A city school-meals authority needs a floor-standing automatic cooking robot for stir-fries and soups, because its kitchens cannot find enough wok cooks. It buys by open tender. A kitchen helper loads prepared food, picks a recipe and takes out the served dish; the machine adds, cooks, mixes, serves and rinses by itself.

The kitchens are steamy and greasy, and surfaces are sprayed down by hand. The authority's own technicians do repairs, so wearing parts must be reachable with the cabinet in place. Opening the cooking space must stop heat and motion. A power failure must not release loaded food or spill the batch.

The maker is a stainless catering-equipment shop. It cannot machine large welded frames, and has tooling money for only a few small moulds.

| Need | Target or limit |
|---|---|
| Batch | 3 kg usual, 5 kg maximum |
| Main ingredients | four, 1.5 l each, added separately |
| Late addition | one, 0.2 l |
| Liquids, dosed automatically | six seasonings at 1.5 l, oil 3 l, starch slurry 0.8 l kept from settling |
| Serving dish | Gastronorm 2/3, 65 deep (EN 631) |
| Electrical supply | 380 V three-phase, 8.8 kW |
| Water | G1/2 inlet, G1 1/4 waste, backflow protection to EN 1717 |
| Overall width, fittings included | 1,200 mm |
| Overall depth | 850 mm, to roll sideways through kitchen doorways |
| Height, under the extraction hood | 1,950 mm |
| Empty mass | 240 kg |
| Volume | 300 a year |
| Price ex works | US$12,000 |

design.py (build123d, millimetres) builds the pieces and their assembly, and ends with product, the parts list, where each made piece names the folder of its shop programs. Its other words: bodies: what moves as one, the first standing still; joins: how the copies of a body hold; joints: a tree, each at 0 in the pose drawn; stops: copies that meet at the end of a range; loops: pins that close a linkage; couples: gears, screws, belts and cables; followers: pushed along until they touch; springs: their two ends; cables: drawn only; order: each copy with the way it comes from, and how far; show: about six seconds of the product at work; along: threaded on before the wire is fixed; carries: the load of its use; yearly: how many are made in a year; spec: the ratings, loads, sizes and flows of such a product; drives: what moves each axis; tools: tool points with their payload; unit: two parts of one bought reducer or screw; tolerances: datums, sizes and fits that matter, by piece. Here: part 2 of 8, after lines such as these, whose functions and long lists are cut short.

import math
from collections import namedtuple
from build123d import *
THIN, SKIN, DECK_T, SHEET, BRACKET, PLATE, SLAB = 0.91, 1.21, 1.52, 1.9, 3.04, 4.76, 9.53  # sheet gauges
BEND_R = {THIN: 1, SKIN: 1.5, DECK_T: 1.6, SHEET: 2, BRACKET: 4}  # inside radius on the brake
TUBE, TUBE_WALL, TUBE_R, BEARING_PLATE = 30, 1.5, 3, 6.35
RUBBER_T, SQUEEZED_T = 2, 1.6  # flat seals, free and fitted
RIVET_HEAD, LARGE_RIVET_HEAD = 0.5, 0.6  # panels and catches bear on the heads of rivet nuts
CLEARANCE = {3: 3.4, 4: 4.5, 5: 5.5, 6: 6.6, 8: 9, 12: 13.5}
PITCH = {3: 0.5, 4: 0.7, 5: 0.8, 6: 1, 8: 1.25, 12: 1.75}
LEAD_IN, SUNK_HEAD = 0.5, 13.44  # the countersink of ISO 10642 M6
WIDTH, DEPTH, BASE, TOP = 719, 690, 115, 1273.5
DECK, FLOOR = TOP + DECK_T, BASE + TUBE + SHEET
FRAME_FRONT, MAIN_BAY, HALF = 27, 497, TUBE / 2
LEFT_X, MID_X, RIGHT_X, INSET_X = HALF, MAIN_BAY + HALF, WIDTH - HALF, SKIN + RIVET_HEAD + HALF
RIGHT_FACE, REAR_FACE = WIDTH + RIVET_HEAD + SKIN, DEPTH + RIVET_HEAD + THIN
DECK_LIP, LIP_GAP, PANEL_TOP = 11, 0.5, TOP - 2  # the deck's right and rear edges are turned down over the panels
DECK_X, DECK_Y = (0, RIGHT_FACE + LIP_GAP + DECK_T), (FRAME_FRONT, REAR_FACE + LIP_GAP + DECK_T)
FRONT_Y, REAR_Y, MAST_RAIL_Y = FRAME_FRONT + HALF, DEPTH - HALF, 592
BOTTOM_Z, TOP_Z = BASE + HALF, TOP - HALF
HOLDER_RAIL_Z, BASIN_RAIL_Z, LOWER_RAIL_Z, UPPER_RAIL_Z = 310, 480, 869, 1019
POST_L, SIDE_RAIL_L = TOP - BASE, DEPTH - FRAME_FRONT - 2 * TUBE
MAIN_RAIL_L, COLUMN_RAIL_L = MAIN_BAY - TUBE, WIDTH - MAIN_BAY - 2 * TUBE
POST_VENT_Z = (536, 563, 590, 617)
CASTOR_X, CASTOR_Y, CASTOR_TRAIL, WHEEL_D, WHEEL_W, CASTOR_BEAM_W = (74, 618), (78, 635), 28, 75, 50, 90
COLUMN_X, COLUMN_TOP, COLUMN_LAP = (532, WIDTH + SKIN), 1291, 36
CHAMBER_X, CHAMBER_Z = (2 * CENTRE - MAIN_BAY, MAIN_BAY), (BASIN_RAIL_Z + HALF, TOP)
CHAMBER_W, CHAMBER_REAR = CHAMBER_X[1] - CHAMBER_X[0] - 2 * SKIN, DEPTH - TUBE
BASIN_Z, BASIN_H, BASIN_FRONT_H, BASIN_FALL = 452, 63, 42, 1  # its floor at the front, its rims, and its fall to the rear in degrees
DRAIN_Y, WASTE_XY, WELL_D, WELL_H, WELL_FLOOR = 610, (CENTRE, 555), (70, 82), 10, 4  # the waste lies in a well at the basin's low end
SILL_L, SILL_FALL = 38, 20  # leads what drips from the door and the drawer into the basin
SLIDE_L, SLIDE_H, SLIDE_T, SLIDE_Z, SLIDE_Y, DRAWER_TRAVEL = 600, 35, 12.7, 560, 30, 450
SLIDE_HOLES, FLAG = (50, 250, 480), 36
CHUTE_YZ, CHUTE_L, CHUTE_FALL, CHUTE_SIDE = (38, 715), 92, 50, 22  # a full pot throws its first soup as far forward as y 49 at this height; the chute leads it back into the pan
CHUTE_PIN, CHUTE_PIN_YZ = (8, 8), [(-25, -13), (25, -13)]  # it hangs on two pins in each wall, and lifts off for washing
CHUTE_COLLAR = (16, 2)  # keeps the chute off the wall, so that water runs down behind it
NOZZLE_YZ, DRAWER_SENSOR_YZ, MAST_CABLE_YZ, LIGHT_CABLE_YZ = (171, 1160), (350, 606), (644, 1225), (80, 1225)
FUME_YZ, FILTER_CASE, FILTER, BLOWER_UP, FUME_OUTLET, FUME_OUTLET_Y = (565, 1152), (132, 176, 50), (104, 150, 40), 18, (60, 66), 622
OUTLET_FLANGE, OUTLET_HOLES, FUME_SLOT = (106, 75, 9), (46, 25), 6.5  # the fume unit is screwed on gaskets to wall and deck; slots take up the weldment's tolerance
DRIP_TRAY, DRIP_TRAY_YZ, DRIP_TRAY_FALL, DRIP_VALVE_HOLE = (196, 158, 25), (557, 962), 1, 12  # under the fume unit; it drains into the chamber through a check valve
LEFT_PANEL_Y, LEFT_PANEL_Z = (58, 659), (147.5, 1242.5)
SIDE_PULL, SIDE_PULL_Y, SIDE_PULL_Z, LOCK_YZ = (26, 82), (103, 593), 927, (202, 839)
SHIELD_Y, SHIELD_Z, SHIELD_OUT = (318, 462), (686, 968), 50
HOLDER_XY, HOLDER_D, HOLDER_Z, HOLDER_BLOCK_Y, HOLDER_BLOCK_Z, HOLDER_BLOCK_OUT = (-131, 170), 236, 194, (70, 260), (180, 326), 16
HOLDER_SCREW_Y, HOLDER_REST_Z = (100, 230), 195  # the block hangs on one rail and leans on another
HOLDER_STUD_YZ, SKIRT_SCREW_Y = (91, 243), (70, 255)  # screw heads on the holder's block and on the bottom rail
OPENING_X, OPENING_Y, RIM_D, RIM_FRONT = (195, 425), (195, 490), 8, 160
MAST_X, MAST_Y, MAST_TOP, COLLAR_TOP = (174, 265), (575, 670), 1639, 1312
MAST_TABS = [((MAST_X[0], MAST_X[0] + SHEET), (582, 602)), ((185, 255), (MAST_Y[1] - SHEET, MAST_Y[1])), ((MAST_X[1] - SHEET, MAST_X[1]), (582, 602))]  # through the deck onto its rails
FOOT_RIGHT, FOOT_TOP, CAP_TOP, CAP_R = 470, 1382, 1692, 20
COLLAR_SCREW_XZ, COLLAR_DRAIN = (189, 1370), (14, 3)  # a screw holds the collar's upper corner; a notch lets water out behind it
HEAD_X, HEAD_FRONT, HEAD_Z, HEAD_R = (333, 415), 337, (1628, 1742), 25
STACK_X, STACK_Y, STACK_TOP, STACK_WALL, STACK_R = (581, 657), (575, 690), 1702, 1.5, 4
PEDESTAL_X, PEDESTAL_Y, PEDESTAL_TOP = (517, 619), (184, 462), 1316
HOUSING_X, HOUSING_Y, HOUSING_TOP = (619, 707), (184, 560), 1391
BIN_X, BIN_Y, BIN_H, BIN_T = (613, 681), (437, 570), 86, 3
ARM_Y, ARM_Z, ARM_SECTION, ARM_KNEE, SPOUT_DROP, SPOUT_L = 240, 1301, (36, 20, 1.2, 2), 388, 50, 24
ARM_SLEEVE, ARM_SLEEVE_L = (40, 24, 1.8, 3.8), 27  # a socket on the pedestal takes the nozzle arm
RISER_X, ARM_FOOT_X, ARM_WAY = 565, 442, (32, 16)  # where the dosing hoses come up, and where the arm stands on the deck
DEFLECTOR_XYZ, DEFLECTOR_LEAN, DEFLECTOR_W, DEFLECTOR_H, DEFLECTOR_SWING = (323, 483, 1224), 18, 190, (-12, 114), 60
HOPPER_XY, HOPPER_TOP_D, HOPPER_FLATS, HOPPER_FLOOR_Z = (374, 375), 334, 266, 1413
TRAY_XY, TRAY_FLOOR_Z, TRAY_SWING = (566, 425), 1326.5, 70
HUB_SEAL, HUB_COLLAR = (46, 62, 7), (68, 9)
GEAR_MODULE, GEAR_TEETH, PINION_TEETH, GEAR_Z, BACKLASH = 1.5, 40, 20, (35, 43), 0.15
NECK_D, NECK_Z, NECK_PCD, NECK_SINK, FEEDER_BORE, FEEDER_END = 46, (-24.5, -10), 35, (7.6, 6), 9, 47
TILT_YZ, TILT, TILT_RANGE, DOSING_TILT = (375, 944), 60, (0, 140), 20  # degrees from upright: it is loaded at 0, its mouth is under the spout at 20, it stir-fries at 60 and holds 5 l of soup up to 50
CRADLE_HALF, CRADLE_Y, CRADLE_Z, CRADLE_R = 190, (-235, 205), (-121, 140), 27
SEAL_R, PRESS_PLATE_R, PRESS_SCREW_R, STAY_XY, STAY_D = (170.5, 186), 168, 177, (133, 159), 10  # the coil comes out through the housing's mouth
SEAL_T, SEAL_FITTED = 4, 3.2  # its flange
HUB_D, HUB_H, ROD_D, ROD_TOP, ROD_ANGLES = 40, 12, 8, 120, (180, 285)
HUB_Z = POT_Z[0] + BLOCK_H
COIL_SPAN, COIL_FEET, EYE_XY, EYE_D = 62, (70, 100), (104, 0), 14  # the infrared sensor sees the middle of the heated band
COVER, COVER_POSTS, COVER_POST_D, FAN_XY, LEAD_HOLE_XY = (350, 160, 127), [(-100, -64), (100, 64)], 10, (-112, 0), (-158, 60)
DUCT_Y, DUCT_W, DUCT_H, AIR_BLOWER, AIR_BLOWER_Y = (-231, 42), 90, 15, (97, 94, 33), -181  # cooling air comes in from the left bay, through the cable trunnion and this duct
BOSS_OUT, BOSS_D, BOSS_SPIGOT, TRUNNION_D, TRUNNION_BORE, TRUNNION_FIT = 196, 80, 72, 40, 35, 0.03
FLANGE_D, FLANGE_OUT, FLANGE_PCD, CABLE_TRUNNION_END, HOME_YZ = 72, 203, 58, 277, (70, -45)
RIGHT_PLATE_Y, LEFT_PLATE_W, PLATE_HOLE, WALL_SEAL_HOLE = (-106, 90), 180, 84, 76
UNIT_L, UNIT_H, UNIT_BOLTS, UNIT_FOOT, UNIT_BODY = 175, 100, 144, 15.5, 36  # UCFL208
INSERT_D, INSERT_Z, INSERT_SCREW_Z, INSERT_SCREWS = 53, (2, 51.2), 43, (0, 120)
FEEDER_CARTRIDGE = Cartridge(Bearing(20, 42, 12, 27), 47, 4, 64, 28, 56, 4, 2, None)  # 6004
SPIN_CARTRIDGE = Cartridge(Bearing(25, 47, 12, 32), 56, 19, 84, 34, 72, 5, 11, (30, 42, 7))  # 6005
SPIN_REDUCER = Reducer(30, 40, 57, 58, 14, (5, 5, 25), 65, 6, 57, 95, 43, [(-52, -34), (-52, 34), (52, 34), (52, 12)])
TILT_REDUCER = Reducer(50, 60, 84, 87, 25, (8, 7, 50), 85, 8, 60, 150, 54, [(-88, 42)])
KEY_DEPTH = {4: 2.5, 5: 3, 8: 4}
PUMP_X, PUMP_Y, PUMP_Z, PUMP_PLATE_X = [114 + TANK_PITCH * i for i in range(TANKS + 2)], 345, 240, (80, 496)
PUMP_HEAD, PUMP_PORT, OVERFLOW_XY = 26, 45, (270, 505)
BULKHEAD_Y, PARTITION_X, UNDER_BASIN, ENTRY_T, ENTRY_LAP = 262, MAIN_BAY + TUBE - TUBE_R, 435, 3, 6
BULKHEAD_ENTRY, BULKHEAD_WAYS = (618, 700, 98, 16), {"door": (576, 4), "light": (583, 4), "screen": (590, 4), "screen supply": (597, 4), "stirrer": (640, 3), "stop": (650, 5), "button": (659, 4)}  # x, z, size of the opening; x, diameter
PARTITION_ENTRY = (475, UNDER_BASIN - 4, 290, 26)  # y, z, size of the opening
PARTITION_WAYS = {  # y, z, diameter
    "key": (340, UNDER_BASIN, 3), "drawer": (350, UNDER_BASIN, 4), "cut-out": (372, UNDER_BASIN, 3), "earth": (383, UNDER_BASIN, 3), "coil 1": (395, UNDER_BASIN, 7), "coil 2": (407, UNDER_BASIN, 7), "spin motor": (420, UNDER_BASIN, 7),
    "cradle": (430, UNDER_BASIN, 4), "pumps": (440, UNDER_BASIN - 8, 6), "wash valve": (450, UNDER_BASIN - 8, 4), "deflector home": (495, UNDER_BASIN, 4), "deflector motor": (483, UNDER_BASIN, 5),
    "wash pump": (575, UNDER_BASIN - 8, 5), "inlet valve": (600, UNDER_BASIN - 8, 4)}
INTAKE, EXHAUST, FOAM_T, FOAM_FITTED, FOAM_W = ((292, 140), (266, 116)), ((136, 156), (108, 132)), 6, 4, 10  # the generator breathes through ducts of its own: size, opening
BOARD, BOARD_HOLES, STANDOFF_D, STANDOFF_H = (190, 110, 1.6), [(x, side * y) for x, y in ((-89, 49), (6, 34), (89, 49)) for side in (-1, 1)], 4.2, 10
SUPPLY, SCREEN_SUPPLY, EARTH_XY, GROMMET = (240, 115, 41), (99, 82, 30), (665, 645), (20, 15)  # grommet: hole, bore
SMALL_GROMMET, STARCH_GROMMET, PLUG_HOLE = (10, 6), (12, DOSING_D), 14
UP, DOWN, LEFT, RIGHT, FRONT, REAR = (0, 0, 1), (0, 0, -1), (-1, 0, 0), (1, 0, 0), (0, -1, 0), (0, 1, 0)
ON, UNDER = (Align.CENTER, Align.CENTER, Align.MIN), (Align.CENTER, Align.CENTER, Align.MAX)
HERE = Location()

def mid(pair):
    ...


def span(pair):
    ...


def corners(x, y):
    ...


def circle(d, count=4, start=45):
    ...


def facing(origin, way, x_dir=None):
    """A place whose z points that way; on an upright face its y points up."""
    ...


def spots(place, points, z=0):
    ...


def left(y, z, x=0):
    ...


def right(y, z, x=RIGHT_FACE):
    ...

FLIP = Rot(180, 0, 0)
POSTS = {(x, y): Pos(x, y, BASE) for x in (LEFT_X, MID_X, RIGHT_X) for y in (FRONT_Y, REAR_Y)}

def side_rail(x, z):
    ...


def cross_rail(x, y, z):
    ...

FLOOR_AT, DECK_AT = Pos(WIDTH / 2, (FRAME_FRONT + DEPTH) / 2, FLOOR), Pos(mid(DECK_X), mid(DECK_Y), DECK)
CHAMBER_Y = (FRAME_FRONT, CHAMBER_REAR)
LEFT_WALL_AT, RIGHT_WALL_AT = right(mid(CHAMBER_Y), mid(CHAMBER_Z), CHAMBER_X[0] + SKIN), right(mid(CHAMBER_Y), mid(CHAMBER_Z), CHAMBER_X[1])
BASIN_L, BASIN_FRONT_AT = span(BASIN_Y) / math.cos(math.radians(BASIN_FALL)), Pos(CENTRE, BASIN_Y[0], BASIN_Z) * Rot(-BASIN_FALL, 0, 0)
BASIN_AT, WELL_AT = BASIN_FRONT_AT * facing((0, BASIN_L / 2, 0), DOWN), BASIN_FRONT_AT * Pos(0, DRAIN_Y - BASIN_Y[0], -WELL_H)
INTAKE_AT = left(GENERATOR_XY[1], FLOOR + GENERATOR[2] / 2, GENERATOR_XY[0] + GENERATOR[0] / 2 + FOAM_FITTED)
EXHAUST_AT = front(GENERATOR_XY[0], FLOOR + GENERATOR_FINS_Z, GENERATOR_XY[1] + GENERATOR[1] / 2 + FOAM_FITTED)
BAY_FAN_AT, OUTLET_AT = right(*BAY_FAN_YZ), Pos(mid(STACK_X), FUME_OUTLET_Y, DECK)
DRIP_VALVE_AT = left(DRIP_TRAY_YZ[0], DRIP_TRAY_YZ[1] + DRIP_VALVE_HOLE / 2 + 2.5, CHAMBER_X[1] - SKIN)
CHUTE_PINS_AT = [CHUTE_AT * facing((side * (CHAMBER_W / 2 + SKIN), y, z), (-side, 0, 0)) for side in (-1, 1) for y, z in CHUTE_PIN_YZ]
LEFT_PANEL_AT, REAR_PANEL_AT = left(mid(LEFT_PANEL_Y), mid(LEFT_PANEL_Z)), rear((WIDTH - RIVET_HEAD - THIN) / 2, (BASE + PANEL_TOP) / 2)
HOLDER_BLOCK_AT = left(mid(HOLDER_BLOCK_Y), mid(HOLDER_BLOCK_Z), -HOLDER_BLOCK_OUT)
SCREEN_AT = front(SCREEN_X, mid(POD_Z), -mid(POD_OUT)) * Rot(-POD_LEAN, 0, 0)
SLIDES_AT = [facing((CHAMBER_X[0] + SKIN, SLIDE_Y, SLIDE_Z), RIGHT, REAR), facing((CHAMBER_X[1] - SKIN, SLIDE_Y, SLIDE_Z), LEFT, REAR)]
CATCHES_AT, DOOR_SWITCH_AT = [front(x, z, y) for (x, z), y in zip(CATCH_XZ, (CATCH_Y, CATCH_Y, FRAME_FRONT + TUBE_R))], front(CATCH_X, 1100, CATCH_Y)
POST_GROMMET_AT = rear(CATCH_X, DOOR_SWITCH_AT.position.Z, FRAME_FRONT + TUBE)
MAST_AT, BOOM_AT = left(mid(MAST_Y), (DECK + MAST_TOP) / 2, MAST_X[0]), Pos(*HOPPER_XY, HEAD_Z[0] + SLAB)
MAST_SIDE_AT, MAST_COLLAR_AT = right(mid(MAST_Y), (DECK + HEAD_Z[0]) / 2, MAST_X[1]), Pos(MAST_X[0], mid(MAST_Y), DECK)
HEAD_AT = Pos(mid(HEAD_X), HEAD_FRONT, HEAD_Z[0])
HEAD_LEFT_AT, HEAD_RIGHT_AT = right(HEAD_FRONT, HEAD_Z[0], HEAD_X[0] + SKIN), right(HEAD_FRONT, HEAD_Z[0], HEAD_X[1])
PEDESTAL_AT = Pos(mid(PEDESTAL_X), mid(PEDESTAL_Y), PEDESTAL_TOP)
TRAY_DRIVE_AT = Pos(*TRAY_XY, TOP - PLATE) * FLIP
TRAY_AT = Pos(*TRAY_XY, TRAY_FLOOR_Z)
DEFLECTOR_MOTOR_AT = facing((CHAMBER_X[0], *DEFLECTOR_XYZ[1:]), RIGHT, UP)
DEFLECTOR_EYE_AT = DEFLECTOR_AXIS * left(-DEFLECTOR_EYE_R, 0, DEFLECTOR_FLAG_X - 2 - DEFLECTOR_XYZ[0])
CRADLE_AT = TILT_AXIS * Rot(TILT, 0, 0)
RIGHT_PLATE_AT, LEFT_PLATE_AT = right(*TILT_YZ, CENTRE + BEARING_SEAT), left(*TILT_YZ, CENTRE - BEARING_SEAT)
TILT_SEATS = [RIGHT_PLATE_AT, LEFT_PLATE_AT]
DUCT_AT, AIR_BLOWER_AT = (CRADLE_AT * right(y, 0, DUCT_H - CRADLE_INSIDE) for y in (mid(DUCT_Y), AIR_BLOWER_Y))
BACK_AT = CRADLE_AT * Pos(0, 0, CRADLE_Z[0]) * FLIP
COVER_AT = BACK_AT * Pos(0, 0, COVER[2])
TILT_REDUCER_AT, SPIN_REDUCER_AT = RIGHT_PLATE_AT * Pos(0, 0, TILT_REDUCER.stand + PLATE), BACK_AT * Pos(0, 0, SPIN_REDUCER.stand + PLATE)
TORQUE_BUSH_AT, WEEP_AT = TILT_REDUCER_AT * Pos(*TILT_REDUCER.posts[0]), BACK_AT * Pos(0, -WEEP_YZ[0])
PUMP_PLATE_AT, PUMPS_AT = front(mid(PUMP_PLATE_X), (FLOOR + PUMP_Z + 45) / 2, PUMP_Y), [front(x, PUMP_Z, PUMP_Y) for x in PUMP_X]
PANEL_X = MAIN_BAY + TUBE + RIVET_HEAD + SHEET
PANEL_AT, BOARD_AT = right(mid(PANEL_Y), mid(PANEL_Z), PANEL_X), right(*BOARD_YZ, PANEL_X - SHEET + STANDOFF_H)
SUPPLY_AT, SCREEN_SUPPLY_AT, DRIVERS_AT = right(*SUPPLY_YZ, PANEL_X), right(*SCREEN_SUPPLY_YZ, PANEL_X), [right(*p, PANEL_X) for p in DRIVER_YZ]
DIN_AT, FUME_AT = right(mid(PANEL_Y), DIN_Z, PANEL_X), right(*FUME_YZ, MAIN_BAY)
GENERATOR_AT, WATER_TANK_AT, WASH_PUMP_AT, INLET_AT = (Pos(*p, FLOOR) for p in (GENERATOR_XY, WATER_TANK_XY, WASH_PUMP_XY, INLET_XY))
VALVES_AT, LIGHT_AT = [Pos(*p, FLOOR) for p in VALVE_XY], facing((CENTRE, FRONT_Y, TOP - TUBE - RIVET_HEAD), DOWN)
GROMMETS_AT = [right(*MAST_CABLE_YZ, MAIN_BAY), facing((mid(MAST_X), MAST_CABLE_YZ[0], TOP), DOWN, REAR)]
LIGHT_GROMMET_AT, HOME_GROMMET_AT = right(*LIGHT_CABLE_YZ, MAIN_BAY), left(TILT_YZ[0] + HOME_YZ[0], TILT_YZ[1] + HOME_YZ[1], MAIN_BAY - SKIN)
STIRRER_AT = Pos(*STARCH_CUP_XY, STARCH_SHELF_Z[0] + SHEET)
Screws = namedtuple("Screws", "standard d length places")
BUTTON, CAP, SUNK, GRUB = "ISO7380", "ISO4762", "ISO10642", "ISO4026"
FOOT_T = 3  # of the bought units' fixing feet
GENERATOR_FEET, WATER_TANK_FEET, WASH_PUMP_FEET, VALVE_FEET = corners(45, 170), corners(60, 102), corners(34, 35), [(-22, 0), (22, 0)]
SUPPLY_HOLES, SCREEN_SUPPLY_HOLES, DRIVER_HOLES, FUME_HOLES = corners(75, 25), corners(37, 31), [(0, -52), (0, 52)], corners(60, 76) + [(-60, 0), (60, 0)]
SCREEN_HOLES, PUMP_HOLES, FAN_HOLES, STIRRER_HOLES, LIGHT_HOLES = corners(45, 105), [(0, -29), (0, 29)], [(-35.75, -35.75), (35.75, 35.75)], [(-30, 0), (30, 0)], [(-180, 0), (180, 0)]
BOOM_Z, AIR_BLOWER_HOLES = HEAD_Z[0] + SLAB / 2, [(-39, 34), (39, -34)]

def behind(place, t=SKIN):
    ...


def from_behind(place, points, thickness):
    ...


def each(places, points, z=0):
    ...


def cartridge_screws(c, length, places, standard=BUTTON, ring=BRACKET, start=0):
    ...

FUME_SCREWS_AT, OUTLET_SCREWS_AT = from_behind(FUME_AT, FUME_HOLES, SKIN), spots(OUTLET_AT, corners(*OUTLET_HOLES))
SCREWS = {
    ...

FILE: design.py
    "Tilt bearing screw": Screws(CAP, 12, 25, each(TILT_SEATS, circle(UNIT_BOLTS, 2, 0), UNIT_FOOT)),
    "Insert screw": Screws(GRUB, 6, 6, [seat * Rot(0, 0, a) * right(0, INSERT_SCREW_Z, (TRUNNION_D - TRUNNION_FIT) / 2 + 6) for seat in TILT_SEATS for a in INSERT_SCREWS]),
    "Tilt reducer screw": Screws(BUTTON, 8, 16, from_behind(TILT_REDUCER_AT, circle(TILT_REDUCER.pcd), PLATE)),
    "Torque arm screw": Screws(CAP, 8, 25, [TORQUE_BUSH_AT * Pos(0, 0, 3.5)]),
    "Spin cartridge screw": cartridge_screws(SPIN_CARTRIDGE, 45, [BACK_AT]),
    "Spin reducer screw": Screws(BUTTON, 6, 12, from_behind(SPIN_REDUCER_AT, circle(SPIN_REDUCER.pcd), PLATE)),
    "Spin plate screw": Screws(CAP, 5, 55, spots(SPIN_REDUCER_AT, SPIN_REDUCER.posts)),
    "Coil screw": Screws(BUTTON, 5, 12, spots(BACK_AT, corners(*COIL_FEET))),
    "Fan screw": Screws(CAP, 4, 30, spots(BACK_AT * Pos(*FAN_XY), FAN_HOLES, 25)),
    "Air blower screw": Screws(CAP, 4, 40, spots(AIR_BLOWER_AT, AIR_BLOWER_HOLES, AIR_BLOWER[2])),
    "Stay screw": Screws(BUTTON, 5, 12, spots(CRADLE_AT, corners(*STAY_XY), CRADLE_Z[1]) + spots(BACK_AT, corners(*STAY_XY))),
    "Cheek screw": Screws(BUTTON, 5, 10, [CRADLE_AT * facing((s * CRADLE_HALF, y, CRADLE_Z[0] + 20), (s, 0, 0)) for s in (1, -1) for y in (-190, 110)]),
    "Cover screw": Screws(BUTTON, 5, 12, spots(COVER_AT, COVER_POSTS) + from_behind(BACK_AT, COVER_POSTS, BRACKET)),
    "Press plate screw": Screws(BUTTON, 4, 10, spots(CRADLE_AT, circle(2 * PRESS_SCREW_R, 12, 15), CRADLE_Z[1] + SEAL_FITTED + SHEET)),
    "Stirrer screw": Screws(BUTTON, 8, 25, [CRADLE_AT * Pos(0, 0, HUB_Z + HUB_H + 0.5)]),
    "Slide screw": Screws(BUTTON, 4, 6, [p for s in SLIDES_AT for p in from_behind(s, [(x, 0) for x in SLIDE_HOLES], SKIN)] + each(SLIDES_AT, [(x - 20, 0) for x in SLIDE_HOLES[::2]], SLIDE_T + DECK_T)),
    "Screen screw": Screws(BUTTON, 3, 5, from_behind(SCREEN_AT, SCREEN_HOLES, SKIN)),
    "Pump screw": Screws(CAP, 4, 30, each(PUMPS_AT, PUMP_HOLES, PUMP_HEAD)),
    "Floor screw": Screws(BUTTON, 4, 8, spots(GENERATOR_AT, GENERATOR_FEET, FOOT_T) + spots(WATER_TANK_AT, WATER_TANK_FEET, FOOT_T) + spots(WASH_PUMP_AT, WASH_PUMP_FEET, FOOT_T) + each(VALVES_AT, VALVE_FEET, FOOT_T)
                          + [Pos(x, PUMP_Y + 20, FLOOR + SHEET) for x in (89, 488)]),
    "Fume fan screw": Screws(BUTTON, 4, 8, FUME_SCREWS_AT + OUTLET_SCREWS_AT),
    "Light screw": Screws(BUTTON, 4, 16, spots(LIGHT_AT, LIGHT_HOLES, FOOT_T)),
    "Stirrer base screw": Screws(BUTTON, 4, 8, from_behind(STIRRER_AT, STIRRER_HOLES, SHEET)),
    "Panel screw": Screws(BUTTON, 4, 12, [right(y, BASIN_RAIL_Z, PANEL_X) for y in (290, 630)] + [right(y, LOWER_RAIL_Z, PANEL_X) for y in (500, 630)]),
    "Supply screw": Screws(BUTTON, 4, 5, from_behind(SUPPLY_AT, SUPPLY_HOLES, SHEET)),
    "Screen supply screw": Screws(BUTTON, 3, 5, from_behind(SCREEN_SUPPLY_AT, SCREEN_SUPPLY_HOLES, SHEET)),
    "Driver screw": Screws(BUTTON, 4, 8, each(DRIVERS_AT, DRIVER_HOLES, FOOT_T)),
    "Rail screw": Screws(BUTTON, 4, 6, spots(DIN_AT, [(-172, 0), (-62, 0)], 1) + spots(DIN_AT, [(181, 0)], 1)),
    "Board screw": Screws(BUTTON, 3, 6, spots(BOARD_AT, BOARD_HOLES, BOARD[2])),
}


def under(name, grip, first=0, last=None):
    return [p * Pos(0, 0, -grip) for p in SCREWS[name].places[first:last]]


def past(name, grip):
    return [p * FLIP for p in under(name, grip)]


# ---- Nuts in tube and sheet, by the copy that holds them; each place is on the face that the nut goes into
PANEL_GRIP, REAR_GRIP = SKIN + RIVET_HEAD, THIN + RIVET_HEAD
NUT_HOLE = {"Rivet nut": 6, "Large rivet nut": 7, "Clinch nut": 5.4, "Large clinch nut": 6.4}
NUTS = {
    "Rivet nut": {
        "Left trunnion rail-1": under("Left panel screw", PANEL_GRIP, 0, 2),
        "Holder rail-1": under("Left panel screw", PANEL_GRIP, 2, 5),
        "Bottom rail-1": under("Left panel screw", RIVET_HEAD, 5, 7),
        "Front right post-1": under("Right panel screw", PANEL_GRIP, 0, 4),
        "Rear right post-1": under("Right panel screw", PANEL_GRIP, 4, 8) + under("Rear panel screw", REAR_GRIP, 3, 6),
        "Right rail-1": under("Right panel screw", PANEL_GRIP, 8, 9),
        "Right rail-2": under("Right panel screw", PANEL_GRIP, 9),
        "Rear middle post-1": under("Rear panel screw", REAR_GRIP, 0, 3),
        "Rear left post-1": under("Rear panel screw", REAR_GRIP, 6),
        "Basin rail-1": under("Panel screw", SHEET + RIVET_HEAD, 0, 2),
        "Right trunnion rail-1": under("Panel screw", SHEET + RIVET_HEAD, 2),
        "Light rail-1": under("Light screw", FOOT_T + RIVET_HEAD)},
    "Large rivet nut": {"Front middle post-1": each([*CATCHES_AT[:2], DOOR_SWITCH_AT], [(0, 0)], -LARGE_RIVET_HEAD)},
    "Clinch nut": {
        "Floor-1": past("Floor screw", FOOT_T + SHEET)[:16] + past("Floor screw", 2 * SHEET)[16:],
        "Pump plate-1": past("Pump screw", PUMP_HEAD + SHEET),
        "Electrical plate-1": past("Driver screw", FOOT_T + SHEET) + past("Rail screw", 1 + SHEET),
        "Cradle wrap-1": past("Press plate screw", SEAL_FITTED + 2 * SHEET),
        "Air duct-1": past("Air blower screw", AIR_BLOWER[2] + SKIN),
        "Back plate-1": past("Fan screw", 25 + BRACKET)},
    "Large clinch nut": {
        "Catch tab-1": [behind(CATCHES_AT[2], BRACKET)],
        "Mast-1": past("Mast screw", SKIN + SHEET)[-1:],
        "Back plate-1": past("Spin cartridge screw", SPIN_CARTRIDGE.height + 2 * BRACKET) + past("Spin plate screw", PLATE + SPIN_REDUCER.stand + BRACKET) + past("Cheek screw", 2 * BRACKET)},
}
NUT_SEATS = {kind: [(host, place) for host, places in hosts.items() for place in places] for kind, hosts in NUTS.items()}


# ---- Features that many pieces share; each works on the part that is being built
def on(at, *places):
    """Places of the product, as the piece that stands there has them."""
    return Locations(*[at.inverse() * p for p in places])


def drill(at, places, d, depth):
    with on(at, *places):
        Cylinder(d / 2, depth, align=UNDER, mode=Mode.SUBTRACT)


def pierce(at, places, d):
    """Holes right through a sheet, in line with those places."""
    with on(at, *places):
        Cylinder(d / 2, 120, mode=Mode.SUBTRACT)


def clearance(at, *names):
    for s in map(SCREWS.get, names):
        drill(at, s.places, CLEARANCE[s.d], s.length)


def tapped(at, *names, blind=False):
    """Threads for those screws; a blind one is drilled three pitches deeper than it is tapped."""
    for s in map(SCREWS.get, names):
        drill(at, s.places, s.d, s.length + 2)
        if blind:
            drill(at, s.places, round(s.d - PITCH[s.d], 1), s.length + 2 + 3 * PITCH[s.d])


def nut_holes(at, host):
    for kind, hosts in NUTS.items():
        if f"{host}-1" in hosts:
            drill(at, hosts[f"{host}-1"], NUT_HOLE[kind], 4)


def cut_out(at, places, width, height, radius=3):
    with BuildSketch(*[Plane(at.inverse() * p) for p in places]) as opening:
        RectangleRounded(width, height, min(radius, min(width, height) / 2 - 0.01))
    extrude(opening.sketch, amount=15, both=True, mode=Mode.SUBTRACT)


def block(x, y, z, mode=Mode.ADD):
    with Locations((mid(x), mid(y), mid(z))):
        Box(abs(span(x)), abs(span(y)), abs(span(z)), mode=mode)


def rod(d, z, at=(0, 0), mode=Mode.ADD):
    with Locations((*at, mid(z))):
        Cylinder(d / 2, abs(span(z)), mode=mode)


def flange(a, b, depth, t, ears=(0, 0)):
    """Folds a flange down from the edge a to b of a sheet under z = 0, which lies left of that edge; ears close the corners."""
    r, a, b = BEND_R[t], Vector(*a), Vector(*b)
    along, length = (b - a).normalized(), (b - a).length
    across = Plane(a, x_dir=along.cross(Vector(UP)), z_dir=-along)
    with BuildSketch(across) as bend:
        with Locations((0, -r - t)):
            Circle(r + t)
            Circle(r, mode=Mode.SUBTRACT)
            Rectangle(r + t, r + t, align=Align.MIN, mode=Mode.INTERSECT)
    extrude(bend.sketch, amount=length, dir=along)
    with BuildSketch(across.offset(ears[0])) as leg:
        with Locations((r, -depth)):
            Rectangle(t, depth - r - t, align=Align.MIN)
    extrude(leg.sketch, amount=length + sum(ears), dir=along)

def pan(width, height, t, lower=0, right=0, upper=0, left=0):
    """A sheet of that outer size under z = 0, with flanges of those depths."""
    depths, back = (lower, right, upper, left), BEND_R[t] + t
    x = (-width / 2 + back * bool(left), width / 2 - back * bool(right))
    y = (-height / 2 + back * bool(lower), height / 2 - back * bool(upper))
    block(x, y, (-t, 0))
    points = [(x[0], y[0]), (x[1], y[0]), (x[1], y[1]), (x[0], y[1])]
    for i, depth in enumerate(depths):
        if depth:
            flange(points[i], points[(i + 1) % 4], depth, t, [(BEND_R[t] - 0.2) * bool(depths[k % 4]) for k in (i - 1, i + 1)])


def folded(plane, points, t, width, outside_r=None):
    """A strip whose outer face runs clockwise through points, half of its width to each side of the plane."""
    outside_r = outside_r or BEND_R[t] + t
    ways = [(Vector(*b) - Vector(*a)).normalized() for a, b in zip(points, points[1:])]
    inward = [w.cross(Vector(UP)) for w in ways]
    shifts = [inward[0], *[(p + q) / (1 + p.dot(q)) for p, q in zip(inward, inward[1:])], inward[-1]]
    inner = [Vector(*p) + s * t for p, s in zip(points, shifts)]
    with BuildSketch(plane) as section:
        with BuildLine():
            FilletPolyline(*points, radius=outside_r)
            FilletPolyline(*inner, radius=outside_r - t)
            Line(points[0], inner[0])
            Line(points[-1], inner[-1])
        make_face()
    extrude(section.sketch, amount=width / 2, both=True)


def flat(points, t, rounds=()):
    """A flat blank under z = 0; rounds lists (corner, radius)."""
    with BuildSketch() as blank:
        Polygon(*points, align=None)
        for corner, radius in rounds:
            fillet(blank.vertices().sort_by_distance((*points[corner], 0))[0], radius)
    extrude(blank.sketch, amount=t, dir=DOWN)


def turned(*steps, bore=()):
    """A round piece along z. steps and bore: z, diameter, z, diameter, ..., z. Every outer corner is chamfered."""
    def side(run):
        return [(d / 2, z) for i, d in enumerate(run[1::2]) for z in (run[2 * i], run[2 * i + 2])]

    points = side(steps) + side(bore or (steps[0], 0, steps[-1]))[::-1]
    outline = []
    for before, p, after in zip([points[-1], *points], points, [*points[1:], points[0]]):
        a, b = Vector(*p) - Vector(*before), Vector(*after) - Vector(*p)
        broken = p[0] > 0 and a.cross(b).Z > 0 and min(a.length, b.length) > 3 * LEAD_IN
        outline += [Vector(*p) - a.normalized() * LEAD_IN, Vector(*p) + b.normalized() * LEAD_IN] if broken else [Vector(*p)]
    with BuildSketch(Plane.XZ) as profile:
        Polygon(*outline, align=None)
    revolve(profile.sketch, Axis.Z)


def keyway(d, z, key):
    """A keyway on the +x side of a shaft along z."""
    with BuildSketch(Plane((d / 2 - KEY_DEPTH[key[0]], 0, z), x_dir=UP, z_dir=RIGHT)) as slot:
        SlotOverall(key[2], key[0])
    extrude(slot.sketch, amount=key[1], mode=Mode.SUBTRACT)


def key_top(d, key):
    """How far a hub's keyway reaches from the axis."""
    return d / 2 - KEY_DEPTH[key[0]] + key[1] + 0.3


def key_place(d, z, key):
    return facing((d / 2 - KEY_DEPTH[key[0]], 0, z), RIGHT, UP)


def hub_keyway(d, z, key):
    block((0, key_top(d, key)), (-key[0] / 2, key[0] / 2), z, Mode.SUBTRACT)


def sector(radii, z, angles, mode=Mode.ADD):
    with BuildSketch(Plane.XZ.rotated((0, 0, angles[0]))) as section:
        with Locations((mid(radii), mid(z))):
            Rectangle(span(radii), span(z))
    revolve(section.sketch, Axis.Z, span(angles), mode=mode)


def hexagon(across_flats, z, mode=Mode.ADD):
    with BuildSketch(Plane.XY.offset(z[0])) as outline:
        RegularPolygon(across_flats / 2, 6, major_radius=False)
    extrude(outline.sketch, amount=span(z), mode=mode)


def involute_teeth(teeth, z):
    """Spur teeth of 20 degrees, one of them on +x."""
    pitch_r = GEAR_MODULE * teeth / 2
    base_r, root_r, tip_r = pitch_r * math.cos(math.radians(20)), pitch_r - 1.25 * GEAR_MODULE, pitch_r + GEAR_MODULE

    def roll(r):
        angle = math.acos(min(1, base_r / r))
        return math.tan(angle) - angle

    def point(r, tooth, side):
        angle = 2 * math.pi * tooth / teeth + side * (math.pi / (2 * teeth) - BACKLASH / (2 * pitch_r) + roll(pitch_r) - roll(r))
        return r * math.cos(angle), r * math.sin(angle)

    with BuildSketch(Plane.XY.offset(z[0])) as wheel:
        with BuildLine(mode=Mode.PRIVATE) as outline:
            for i in range(teeth):
                for side in (-1, 1):
                    ThreePointArc(*[point(r, i, side) for r in (root_r, pitch_r, tip_r)])
                Line(point(tip_r, i, -1), point(tip_r, i, 1))
                Line(point(root_r, i, 1), point(root_r, i + 1, -1))
        make_face(outline.edges())
    extrude(wheel.sketch, amount=span(z), dir=UP)


def eared(radius, ear, ear_radius):
    """Sketches a disc with a round ear at that point, and the tangents between them."""
    way, spread = math.atan2(ear[1], ear[0]), math.acos((radius - ear_radius) / math.hypot(*ear))
    a, b = (Vector(math.cos(way + side * spread), math.sin(way + side * spread)) for side in (-1, 1))
    with BuildSketch(mode=Mode.PRIVATE) as outline:
        Circle(radius)
        with Locations(ear):
            Circle(ear_radius)
        Polygon(a * radius, Vector(*ear) + a * ear_radius, Vector(*ear) + b * ear_radius, b * radius, align=None)
    return outline.sketch


def plate(width, height, t, radius=0):
    with BuildPart() as blank:
        Box(width, height, t, align=UNDER)
        if radius:
            fillet(blank.edges().filter_by(Axis.Z), radius)
    return blank.part


def round_bar(d, length, bore=0):
    with BuildPart() as bar:
        rod(d, (0, length))
        if bore:
            rod(bore, (0, length), mode=Mode.SUBTRACT)
    return bar.part


def box_section(width, height, wall, radius, length):
    with BuildSketch() as section:
        RectangleRounded(width, height, radius)
        RectangleRounded(width - 2 * wall, height - 2 * wall, radius - wall, mode=Mode.SUBTRACT)
    extrude(section.sketch, amount=length)


# ---- Frame: square tube, TIG welded
def frame_tube(length, at=None, name="", holes=()):
    """A tube with the holes for its rivet nuts; holes lists further (places, diameter)."""
    with BuildPart() as tube:
        box_section(TUBE, TUBE, TUBE_WALL, TUBE_R, length)
        nut_holes(at, name)
        for places, d in holes:
            drill(at, places, d, 8)
    return tube.part


def make_front_left_post():
    return frame_tube(POST_L, POSTS[LEFT_X, FRONT_Y], holes=[([left(FRONT_Y, z) for z in POST_VENT_Z], 13)])


def make_front_middle_post():
    return frame_tube(POST_L, POSTS[MID_X, FRONT_Y], "Front middle post", [([POST_GROMMET_AT], SMALL_GROMMET[0])])


def make_front_right_post():
    return frame_tube(POST_L, POSTS[RIGHT_X, FRONT_Y], "Front right post")


def make_rear_left_post():
    return frame_tube(POST_L, POSTS[LEFT_X, REAR_Y], "Rear left post")


def make_rear_middle_post():
    return frame_tube(POST_L, POSTS[MID_X, REAR_Y], "Rear middle post")


def make_rear_right_post():
    return frame_tube(POST_L, POSTS[RIGHT_X, REAR_Y], "Rear right post")


def make_side_rail():
    return frame_tube(SIDE_RAIL_L)


def make_right_rail():
    return frame_tube(SIDE_RAIL_L, side_rail(RIGHT_X, BOTTOM_Z), "Right rail")


def make_bottom_rail():
    return frame_tube(SIDE_RAIL_L, side_rail(LEFT_X, BOTTOM_Z), "Bottom rail")


def make_holder_rail():
    return frame_tube(SIDE_RAIL_L, side_rail(INSET_X, HOLDER_RAIL_Z), "Holder rail")


def make_left_trunnion_rail():
    return frame_tube(SIDE_RAIL_L, side_rail(INSET_X, LOWER_RAIL_Z), "Left trunnion rail")


def make_right_trunnion_rail():
    return frame_tube(SIDE_RAIL_L, side_rail(MID_X, LOWER_RAIL_Z), "Right trunnion rail")


def make_basin_rail():
    return frame_tube(SIDE_RAIL_L, side_rail(MID_X, BASIN_RAIL_Z), "Basin rail")


def make_main_rail():
    return frame_tube(MAIN_RAIL_L)


def make_light_rail():
    return frame_tube(MAIN_RAIL_L, cross_rail(LEFT_X, FRONT_Y, TOP_Z), "Light rail")


def make_column_rail():
    return frame_tube(COLUMN_RAIL_L)


def make_castor_beam():
    with BuildPart() as beam:
        add(plate(WIDTH - 2 * TUBE_R, CASTOR_BEAM_W, PLATE, 5))
        drill(Pos(WIDTH / 2, 0, 0), [Pos(x, 0, 0) for x in CASTOR_X], 13, PLATE)
    return beam.part


def make_floor():
    with BuildPart() as floor:
        pan(WIDTH - 2 * TUBE_WALL, DEPTH - FRAME_FRONT - 2 * TUBE_WALL, SHEET)
        with on(FLOOR_AT, *POSTS.values()):
            Box(TUBE + 1, TUBE + 1, 4 * TUBE, mode=Mode.SUBTRACT)
        nut_holes(FLOOR_AT, "Floor")
        pierce(FLOOR_AT, [Pos(*WASTE_XY, FLOOR)], 56)
        pierce(FLOOR_AT, [Pos(*OVERFLOW_XY, FLOOR)], 20)  # also drains the wet bay
        pierce(FLOOR_AT, [INLET_AT], 21.5)
    return floor.part


def make_bearing_rail():
    return frame_tube(LEFT_PLATE_W)  # two of these bring the left bearing plate up to the chamber's wall


def bearing_plate(at, y, height):
    block(y, (-height / 2, height / 2), (-BEARING_PLATE, 0))
    rod(PLATE_HOLE, (-BEARING_PLATE, 0), mode=Mode.SUBTRACT)  # the trunnion's flange and the wall's seal pass through
    tapped(at, "Tilt bearing screw")


def make_right_bearing_plate():
    with BuildPart() as seat:
        bearing_plate(RIGHT_PLATE_AT, RIGHT_PLATE_Y, UPPER_RAIL_Z - LOWER_RAIL_Z - TUBE)
        rod(12, (-BEARING_PLATE, 0), HOME_YZ, Mode.SUBTRACT)  # M12 x 1
    return seat.part


def make_left_bearing_plate():
    with BuildPart() as seat:
        bearing_plate(LEFT_PLATE_AT, (-LEFT_PLATE_W / 2, LEFT_PLATE_W / 2), UPPER_RAIL_Z - LOWER_RAIL_Z - HALF)
    return seat.part


def make_tray_drive_plate():
    with BuildPart() as seat:
        block((MAIN_BAY + TUBE - TRAY_XY[0], WIDTH - TUBE - TRAY_XY[0]), (-45, 100), (-PLATE, 0))
        rod(FEEDER_CARTRIDGE.nose_d + 0.3, (-PLATE, 0), mode=Mode.SUBTRACT)
        tapped(TRAY_DRIVE_AT, "Feeder cartridge screw", "Motor plate screw")
    return seat.part


# ---- Chamber and basin
def chamber_wall(at, front_back):
    """A side wall, notched round the top rails, with holes for its trunnion, the chute's pins and the screws of its slide."""
    block((-span(CHAMBER_Y) / 2 + front_back, span(CHAMBER_Y) / 2), (-span(CHAMBER_Z) / 2, span(CHAMBER_Z) / 2), (-SKIN, 0))
    with on(at, *[right(y, TOP_Z, at.position.X) for y in (FRONT_Y, MAST_RAIL_Y)]):
        Box(TUBE + 0.6, TUBE + 0.6, 4 * SKIN, mode=Mode.SUBTRACT)
    pierce(at, [right(*TILT_YZ, at.position.X)], WALL_SEAL_HOLE)
    pierce(at, CHUTE_PINS_AT, CHUTE_PIN[0] + 0.1)
    clearance(at, "Slide screw")


def make_left_wall():
    back, x = BEND_R[SKIN] + SKIN, CHAMBER_X[0]
    with BuildPart() as wall:
        chamber_wall(LEFT_WALL_AT, back)
        edge = back - span(CHAMBER_Y) / 2
        flange((edge, span(CHAMBER_Z) / 2 - TUBE - 0.3), (edge, -span(CHAMBER_Z) / 2), x + SKIN - TUBE + 0.55, SKIN)  # closes the left bay, up to the post's round corner
        pierce(LEFT_WALL_AT, [DEFLECTOR_MOTOR_AT], 14)
        pierce(LEFT_WALL_AT, [DEFLECTOR_EYE_AT], 12.2)
        pierce(LEFT_WALL_AT, [right(*DRAWER_SENSOR_YZ, x)], 30.5)
        clearance(LEFT_WALL_AT, "Deflector motor screw")
    return wall.part


def make_right_wall():
    x = CHAMBER_X[1]
    with BuildPart() as wall:
        chamber_wall(RIGHT_WALL_AT, 0)
        pierce(RIGHT_WALL_AT, [right(*DEFLECTOR_XYZ[1:], x)], 22.3)
        pierce(RIGHT_WALL_AT, [right(*NOZZLE_YZ, x)], 16.5)
        pierce(RIGHT_WALL_AT, [GROMMETS_AT[0], HOME_GROMMET_AT], GROMMET[0])
        pierce(RIGHT_WALL_AT, [LIGHT_GROMMET_AT], SMALL_GROMMET[0])
        cut_out(RIGHT_WALL_AT, [FUME_AT], FILTER[0] + 2, FILTER[1] + 2, 2)
        cut_out(RIGHT_WALL_AT, FUME_SCREWS_AT, CLEARANCE[4], FUME_SLOT)
        pierce(RIGHT_WALL_AT, [DRIP_VALVE_AT], DRIP_VALVE_HOLE)
    return wall.part


def make_rear_wall():
    return plate(CHAMBER_W, span(CHAMBER_Z), THIN)


def make_sill():
    half, neck, step = CHAMBER_W / 2, CHAMBER_W / 2 - 2, SILL_L - 5
    with BuildPart() as sill:  # its lip lies between the basin's sides
        flat([(-half, 0), (half, 0), (half, step), (neck, step), (neck, SILL_L), (-neck, SILL_L), (-neck, step), (-half, step)], SKIN)
    return sill.part


def make_bulkhead():
    x, z = (MAIN_BAY, WIDTH), (FLOOR, TOP)
    with BuildPart() as wall:
        block(x, z, (-THIN, 0))
        block((x[0], PARTITION_X - THIN), (z[0], BASIN_RAIL_Z), (-THIN, 0), Mode.SUBTRACT)  # the wet bay's hoses pass here
        with Locations(*[(MID_X, rail) for rail in (BASIN_RAIL_Z, LOWER_RAIL_Z, UPPER_RAIL_Z, TOP_Z)], (RIGHT_X, TOP_Z)):
            Box(TUBE, TUBE, 4 * THIN, mode=Mode.SUBTRACT)
        cut_out(HERE, [Pos(*BULKHEAD_ENTRY[:2])], *BULKHEAD_ENTRY[2:])
    return wall.part


def make_partition():
    with BuildPart() as wall:
        block((BULKHEAD_Y + THIN, CHAMBER_REAR), (FLOOR, BASIN_RAIL_Z - HALF), (-THIN, 0))
        cut_out(HERE, [Pos(*PARTITION_ENTRY[:2])], *PARTITION_ENTRY[2:])
    return wall.part


def cable_entry(opening, ways):
    """A rubber membrane over an opening in a sheet; each cable is pushed through a hole of its own size."""
    with BuildPart() as membrane:
        with BuildSketch():
            with Locations(opening[:2]):
                RectangleRounded(opening[2] + 2 * ENTRY_LAP, opening[3] + 2 * ENTRY_LAP, ENTRY_LAP)
            for *place, d in ways:
                with Locations(tuple(place)):
                    Circle(d / 2, mode=Mode.SUBTRACT)
        extrude(amount=ENTRY_T)
    return membrane.part


def make_bulkhead_entry():
    return cable_entry(BULKHEAD_ENTRY, [(x, BULKHEAD_ENTRY[1], d) for x, d in BULKHEAD_WAYS.values()])


def make_partition_entry():
    return cable_entry(PARTITION_ENTRY, PARTITION_WAYS.values())


def flat_gasket(size, opening, t, holes=()):
    with BuildPart() as gasket:
        with BuildSketch():
            RectangleRounded(*size, 3)
            RectangleRounded(*opening, 2, mode=Mode.SUBTRACT)
            for place in holes:
                with Locations(place):
                    Circle(CLEARANCE[4] / 2, mode=Mode.SUBTRACT)
        extrude(amount=t)
    return gasket.part


def make_blower_gasket():
    return flat_gasket(OUTLET_FLANGE[:2], FUME_OUTLET, RUBBER_T, corners(*OUTLET_HOLES))


def make_filter_gasket():
    return flat_gasket(FILTER_CASE[:2], [s + 2 for s in FILTER[:2]], RUBBER_T, FUME_HOLES)


def make_drip_tray():
    length, width, rim = DRIP_TRAY
    with BuildPart() as tray:
        pan(length, width, THIN, lower=rim, right=rim, upper=rim)
    return tray.part  # its two corner seams are welded tight after folding; they are drawn open


def make_pour_chute():
    with BuildPart() as chute:
        pan(CHAMBER_W - 2 * CHUTE_COLLAR[1] - 1, CHUTE_L, SKIN, lower=10, right=CHUTE_SIDE, left=CHUTE_SIDE)
        with BuildSketch(Plane.YZ):
            with Locations(*[(y, z + CHUTE_PIN[0] / 2 - CHUTE_SIDE / 2) for y, z in CHUTE_PIN_YZ]):
                SlotOverall(CHUTE_SIDE, CHUTE_PIN[0] + 0.3, rotation=90)
        extrude(amount=CHAMBER_W, both=True, mode=Mode.SUBTRACT)
    return chute.part


def make_chute_pin():
    with BuildPart() as pin:
        turned(0, CHUTE_PIN[0], SKIN, CHUTE_COLLAR[0], SKIN + CHUTE_COLLAR[1], CHUTE_PIN[0], SKIN + CHUTE_COLLAR[1] + CHUTE_PIN[1])
    return pin.part


def generator_duct(duct, depth):
    """Welded inside a panel, round its grilles; a foam frame seals it on the generator."""
    with BuildPart() as box:
        pan(*duct[0], THIN, *[depth] * 4)
        cut_out(HERE, [HERE], *duct[1], 2)
    return box.part


def make_intake_duct():
    return generator_duct(INTAKE, RIGHT_FACE - SKIN - INTAKE_AT.position.X)


def make_exhaust_duct():
    return generator_duct(EXHAUST, REAR_FACE - THIN - EXHAUST_AT.position.Y)


def make_intake_seal():
    return flat_gasket([s + 2 * FOAM_W for s in INTAKE[1]], INTAKE[1], FOAM_T)


def make_exhaust_seal():
    return flat_gasket([s + 2 * FOAM_W for s in EXHAUST[1]], EXHAUST[1], FOAM_T)


def make_basin():
    with BuildPart() as basin:
        pan(CHAMBER_W, BASIN_L, SKIN, BASIN_H, BASIN_H, BASIN_FRONT_H, BASIN_H)
        pierce(BASIN_AT, [WELL_AT], WELL_D[0])
    return basin.part  # its four corner seams are welded tight after folding; they are drawn open


def make_drain_well():
    with BuildPart() as well:
        turned(0, WELL_D[1], WELL_H, bore=(0, 42.5, WELL_FLOOR, WELL_D[0], WELL_H))
    return well.part


# ---- Deck and what is welded on it
def mast_tabs(at, tabs, play=0, mode=Mode.ADD):
    for x, y in tabs:
        with on(at, Pos(mid(x), mid(y), DECK)):
            Box(span(x) + play, span(y) + play, DECK_T, align=UNDER, mode=mode)


def make_deck():
    with BuildPart() as deck:
        pan(span(DECK_X), span(DECK_Y), DECK_T, right=DECK_LIP, upper=DECK_LIP)
        with on(DECK_AT, Pos(WIDTH, COLUMN_LAP + LIP_GAP, DECK)):
            Box(TUBE, TUBE, 2 * TUBE, align=(Align.MIN, Align.MAX, Align.CENTER), mode=Mode.SUBTRACT)  # round the column's front
        cut_out(DECK_AT, [Pos(mid(OPENING_X), mid(OPENING_Y), DECK)], span(OPENING_X), span(OPENING_Y), 20)
        cut_out(DECK_AT, [OUTLET_AT], *FUME_OUTLET)
        cut_out(DECK_AT, OUTLET_SCREWS_AT, FUME_SLOT, CLEARANCE[4])
        cut_out(DECK_AT, [Pos(RISER_X, ARM_Y, DECK)], 30, 38, 6)
        pierce(DECK_AT, [Pos(*TRAY_XY, DECK)], 68)
        pierce(DECK_AT, GROMMETS_AT[1:], GROMMET[0])
        mast_tabs(DECK_AT, MAST_TABS, 0.4, Mode.SUBTRACT)
    return deck.part  # the lips' corner seam is welded tight after folding; it is drawn open


def make_rim_rail():
    return round_bar(RIM_D, OPENING_Y[1] + 2 * RIM_D - RIM_FRONT)


def make_rim_bar():
    return round_bar(RIM_D, span(OPENING_X) + 4)


def make_fume_stack():
    with BuildPart() as stack:
        box_section(span(STACK_X), span(STACK_Y), STACK_WALL, STACK_R, STACK_TOP - DECK)
    return stack.part


def make_pedestal():
    height = PEDESTAL_TOP - DECK
    with BuildPart() as pedestal:
        pan(span(PEDESTAL_X), span(PEDESTAL_Y), SKIN, lower=height, upper=height, left=height)
        pierce(PEDESTAL_AT, [TRAY_AT], NECK_D + 3)
        cut_out(PEDESTAL_AT, [left(ARM_Y, ARM_Z, PEDESTAL_X[0])], *ARM_WAY, 1)
    return pedestal.part


def make_hub_collar():
    with BuildPart() as collar:  # an upstand on the pedestal, which holds the tray hub's seal
        turned(0, HUB_COLLAR[0], HUB_COLLAR[1], bore=(0, NECK_D + 3, HUB_COLLAR[1] - HUB_SEAL[2], HUB_SEAL[1], HUB_COLLAR[1]))
    return collar.part


def make_housing_wrap():
    with BuildPart() as wrap:
        pan(span(HOUSING_X) - 2 * SKIN, span(HOUSING_Y), SKIN, lower=HOUSING_TOP - DECK, upper=HOUSING_TOP - DECK)
    return wrap.part


def hood_cheek(length, height, radius, corners_rounded):
    with BuildPart() as cheek:
        flat([(0, 0), (length, 0), (length, height), (0, height)], SKIN, [(c, radius) for c in corners_rounded])
    return cheek.part


def make_housing_cheek():
    return hood_cheek(span(HOUSING_Y), HOUSING_TOP - DECK, BEND_R[SKIN] + SKIN, (2, 3))


def mitred_tube(length, start, end):
    """A length of the nozzle arm's tube along z; each end leans by that many degrees toward y."""
    with BuildPart() as tube:
        with BuildSketch(Plane.XY.offset(-20)):
            RectangleRounded(*ARM_SECTION[:2], ARM_SECTION[3])
            RectangleRounded(*[s - 2 * ARM_SECTION[2] for s in ARM_SECTION[:2]], ARM_SECTION[3] - ARM_SECTION[2], mode=Mode.SUBTRACT)
        extrude(amount=length + 40)
        split(bisect_by=Plane(Rot(start, 0, 0)), keep=Keep.TOP)
        split(bisect_by=Plane(Pos(0, 0, length) * Rot(end, 0, 0)), keep=Keep.BOTTOM)
    return tube.part


def make_nozzle_arm():
    return mitred_tube(PEDESTAL_X[0] - ARM_KNEE, 0, SPOUT_DROP / 2)


def make_arm_sleeve():
    with BuildPart() as socket:
        box_section(*ARM_SLEEVE, ARM_SLEEVE_L)
    return socket.part


def make_arm_foot():
    return round_bar(RIM_D, ARM_Z - ARM_SECTION[1] / 2 - DECK)


def make_spout():
    return mitred_tube(SPOUT_L, -SPOUT_DROP / 2, 0)


def make_bin_floor():
    return plate(span(BIN_X), span(BIN_Y), BIN_T)


def make_bin_side():
    return plate(span(BIN_Y), BIN_H - 2 * BIN_T, BIN_T)


def make_bin_end():
    return plate((span(BIN_X) - 3 * BIN_T) / 2, BIN_H - 2 * BIN_T, BIN_T)


def make_bin_lid():
    return plate(span(BIN_X), span(BIN_Y), BIN_T, 3)


# ---- Mast, boom and head
def make_mast():
    with BuildPart() as mast:
        pan(span(MAST_Y), MAST_TOP - DECK, SHEET, right=span(MAST_X), left=span(MAST_X))
        mast_tabs(MAST_AT, MAST_TABS[:2])
        clearance(MAST_AT, "Mast screw")
        nut_holes(MAST_AT, "Mast")
    return mast.part


def make_mast_side():
    with BuildPart() as side:
        pan(span(MAST_Y) - 2 * SHEET, HEAD_Z[0] - DECK, SHEET)
        mast_tabs(MAST_SIDE_AT, MAST_TABS[2:])
    return side.part


def make_mast_collar():
    x, y = span(MAST_X), span(MAST_Y) / 2 + SKIN
    with BuildPart() as collar:
        folded(Plane.XY.offset((FOOT_TOP - DECK) / 2), [(x, -y), (-SKIN, -y), (-SKIN, y - SKIN - 4)], SKIN, FOOT_TOP - DECK)
        block((-5, 4), (-y - 1, y), (COLLAR_TOP - DECK, FOOT_TOP), Mode.SUBTRACT)
        block((-5, 4), (-COLLAR_DRAIN[0] / 2, COLLAR_DRAIN[0] / 2), (0, COLLAR_DRAIN[1]), Mode.SUBTRACT)
        clearance(MAST_COLLAR_AT, "Mast screw")
    return collar.part


def make_foot_wrap():
    with BuildPart() as wrap:
        pan(FOOT_RIGHT - MAST_X[1], span(MAST_Y) - SKIN, SKIN, right=FOOT_TOP - DECK)
    return wrap.part


def make_foot_cheek():
    return hood_cheek(FOOT_RIGHT - MAST_X[1], FOOT_TOP - DECK, BEND_R[SKIN] + SKIN, (2,))

def make_boom_blank():
    x0, x1, x2 = (x - HOPPER_XY[0] for x in (MAST_X[0] + SHEET, HEAD_X[0] + SKIN, HEAD_X[1] - SKIN))
    y0, y1, y2 = (y - HOPPER_XY[1] for y in (HEAD_FRONT + SKIN, MAST_Y[0] + SHEET, MAST_Y[1] - SHEET))
    with BuildPart() as blank:
        flat([(x1, y0), (x2, y0), (x2, y2), (x0, y2), (x0, y1), (x1, y1)], SLAB, [(3, 3), (4, 3)])
        rod(FEEDER_CARTRIDGE.nose_d + 0.3, (-SLAB, 0), mode=Mode.SUBTRACT)
        pierce(BOOM_AT, [Pos(mid(MAST_X), mid(MAST_Y), BOOM_Z)], 40)
    return blank.part


def make_boom():
    with BuildPart() as boom:
        add(make_boom_blank())
        drill(BOOM_AT, SCREWS["Feeder cartridge screw"].places + SCREWS["Motor plate screw"].places, 4, 70)
        tapped(BOOM_AT, "Mast screw", "Head screw", blind=True)
    return boom.part


def make_cap_wrap():
    with BuildPart() as wrap:
        folded(Plane.XZ, [(0, 0), (0, CAP_TOP - MAST_TOP), (HEAD_X[0] - MAST_X[0], CAP_TOP - MAST_TOP)], SKIN, span(MAST_Y) - 2 * SKIN, CAP_R)
    return wrap.part


def make_cap_cheek():
    return hood_cheek(HEAD_X[0] - MAST_X[0], CAP_TOP - MAST_TOP, CAP_R, (3,))


def make_head_wrap():
    length, height = MAST_Y[1] - HEAD_FRONT, span(HEAD_Z)
    with BuildPart() as wrap:
        folded(Plane.YZ, [(0, 0), (0, height), (length, height), (length, 0)], SKIN, span(HEAD_X) - 2 * SKIN, HEAD_R)
        drill(HEAD_AT, SCREWS["Head screw"].places[:2], CLEARANCE[4], 5)
    return wrap.part


def make_head_right_cheek():
    with BuildPart() as cheek:
        add(hood_cheek(MAST_Y[1] - HEAD_FRONT, span(HEAD_Z), HEAD_R, (2, 3)))
        drill(HEAD_RIGHT_AT, SCREWS["Head screw"].places[3::2], CLEARANCE[4], 5)
    return cheek.part


def make_head_left_cheek():
    with BuildPart() as cheek:
        add(make_head_right_cheek())
        block((MAST_Y[0] + SKIN - HEAD_FRONT, MAST_Y[1]), (0, MAST_TOP - HEAD_Z[0]), (-SKIN, 0), Mode.SUBTRACT)  # over the boom
        pierce(HEAD_LEFT_AT, [right(mid(MAST_Y), 1665, HEAD_X[0])], 34)
    return cheek.part


# ---- Panels
def make_left_panel():
    with BuildPart() as panel:
        pan(span(LEFT_PANEL_Y), span(LEFT_PANEL_Z), SKIN, lower=20, upper=20)
        cut_out(LEFT_PANEL_AT, [left(y, SIDE_PULL_Z) for y in SIDE_PULL_Y], SIDE_PULL[0] - 5.6, SIDE_PULL[1] - 5.6, 10.2)
        cut_out(LEFT_PANEL_AT, [left(TILT_YZ[0], 842)], 70, 240, 12)  # the pot's leads swing out under the shield
        pierce(LEFT_PANEL_AT, [left(*LOCK_YZ)], 16.3)
        clearance(LEFT_PANEL_AT, "Left panel screw")
    return panel.part


def make_shield():
    height = span(SHIELD_Z)
    with BuildPart() as shield:
        folded(Plane.XZ, [(-SHIELD_OUT, 0), (-SHIELD_OUT, height - SHIELD_OUT), (-1, height - 1)], SKIN, span(SHIELD_Y) - 2 * SKIN)
    return shield.part


def make_shield_cheek():
    with BuildPart() as cheek:
        flat([(-SHIELD_OUT, 0), (0, 0), (0, span(SHIELD_Z)), (-SHIELD_OUT, span(SHIELD_Z) - SHIELD_OUT)], SKIN, [(3, BEND_R[SKIN] + SKIN)])
    return cheek.part


def make_holder_block():
    with BuildPart() as mount:
        pan(span(HOLDER_BLOCK_Y), span(HOLDER_BLOCK_Z), BRACKET, right=HOLDER_BLOCK_OUT, upper=HOLDER_BLOCK_OUT, left=HOLDER_BLOCK_OUT)
        pierce(HOLDER_BLOCK_AT, [left(y, HOLDER_RAIL_Z) for y in HOLDER_SCREW_Y], 9)  # for its screws
        drill(HOLDER_BLOCK_AT, [left(*HOLDER_STUD_YZ, -HOLDER_BLOCK_OUT)], 4, BRACKET)  # M4
    return mount.part


def make_holder_plate():
    reach = -HOLDER_BLOCK_OUT - HOLDER_XY[0]
    with BuildPart() as holder:
        with BuildSketch():
            Circle(HOLDER_D / 2)
            with Locations((0, mid(HOLDER_BLOCK_Y) - HOLDER_XY[1])):
                Rectangle(reach, span(HOLDER_BLOCK_Y) - 20, align=(Align.MIN, Align.CENTER))
            with Locations((reach, 0)):
                Rectangle(20, HOLDER_D, align=(Align.MIN, Align.CENTER), mode=Mode.SUBTRACT)
            Circle(16, mode=Mode.SUBTRACT)
        extrude(amount=SLAB)
        for start in (15, 105, 195, 285):  # drip slots
            sector((38, 50), (0, SLAB), (start, start + 60), Mode.SUBTRACT)
    return holder.part
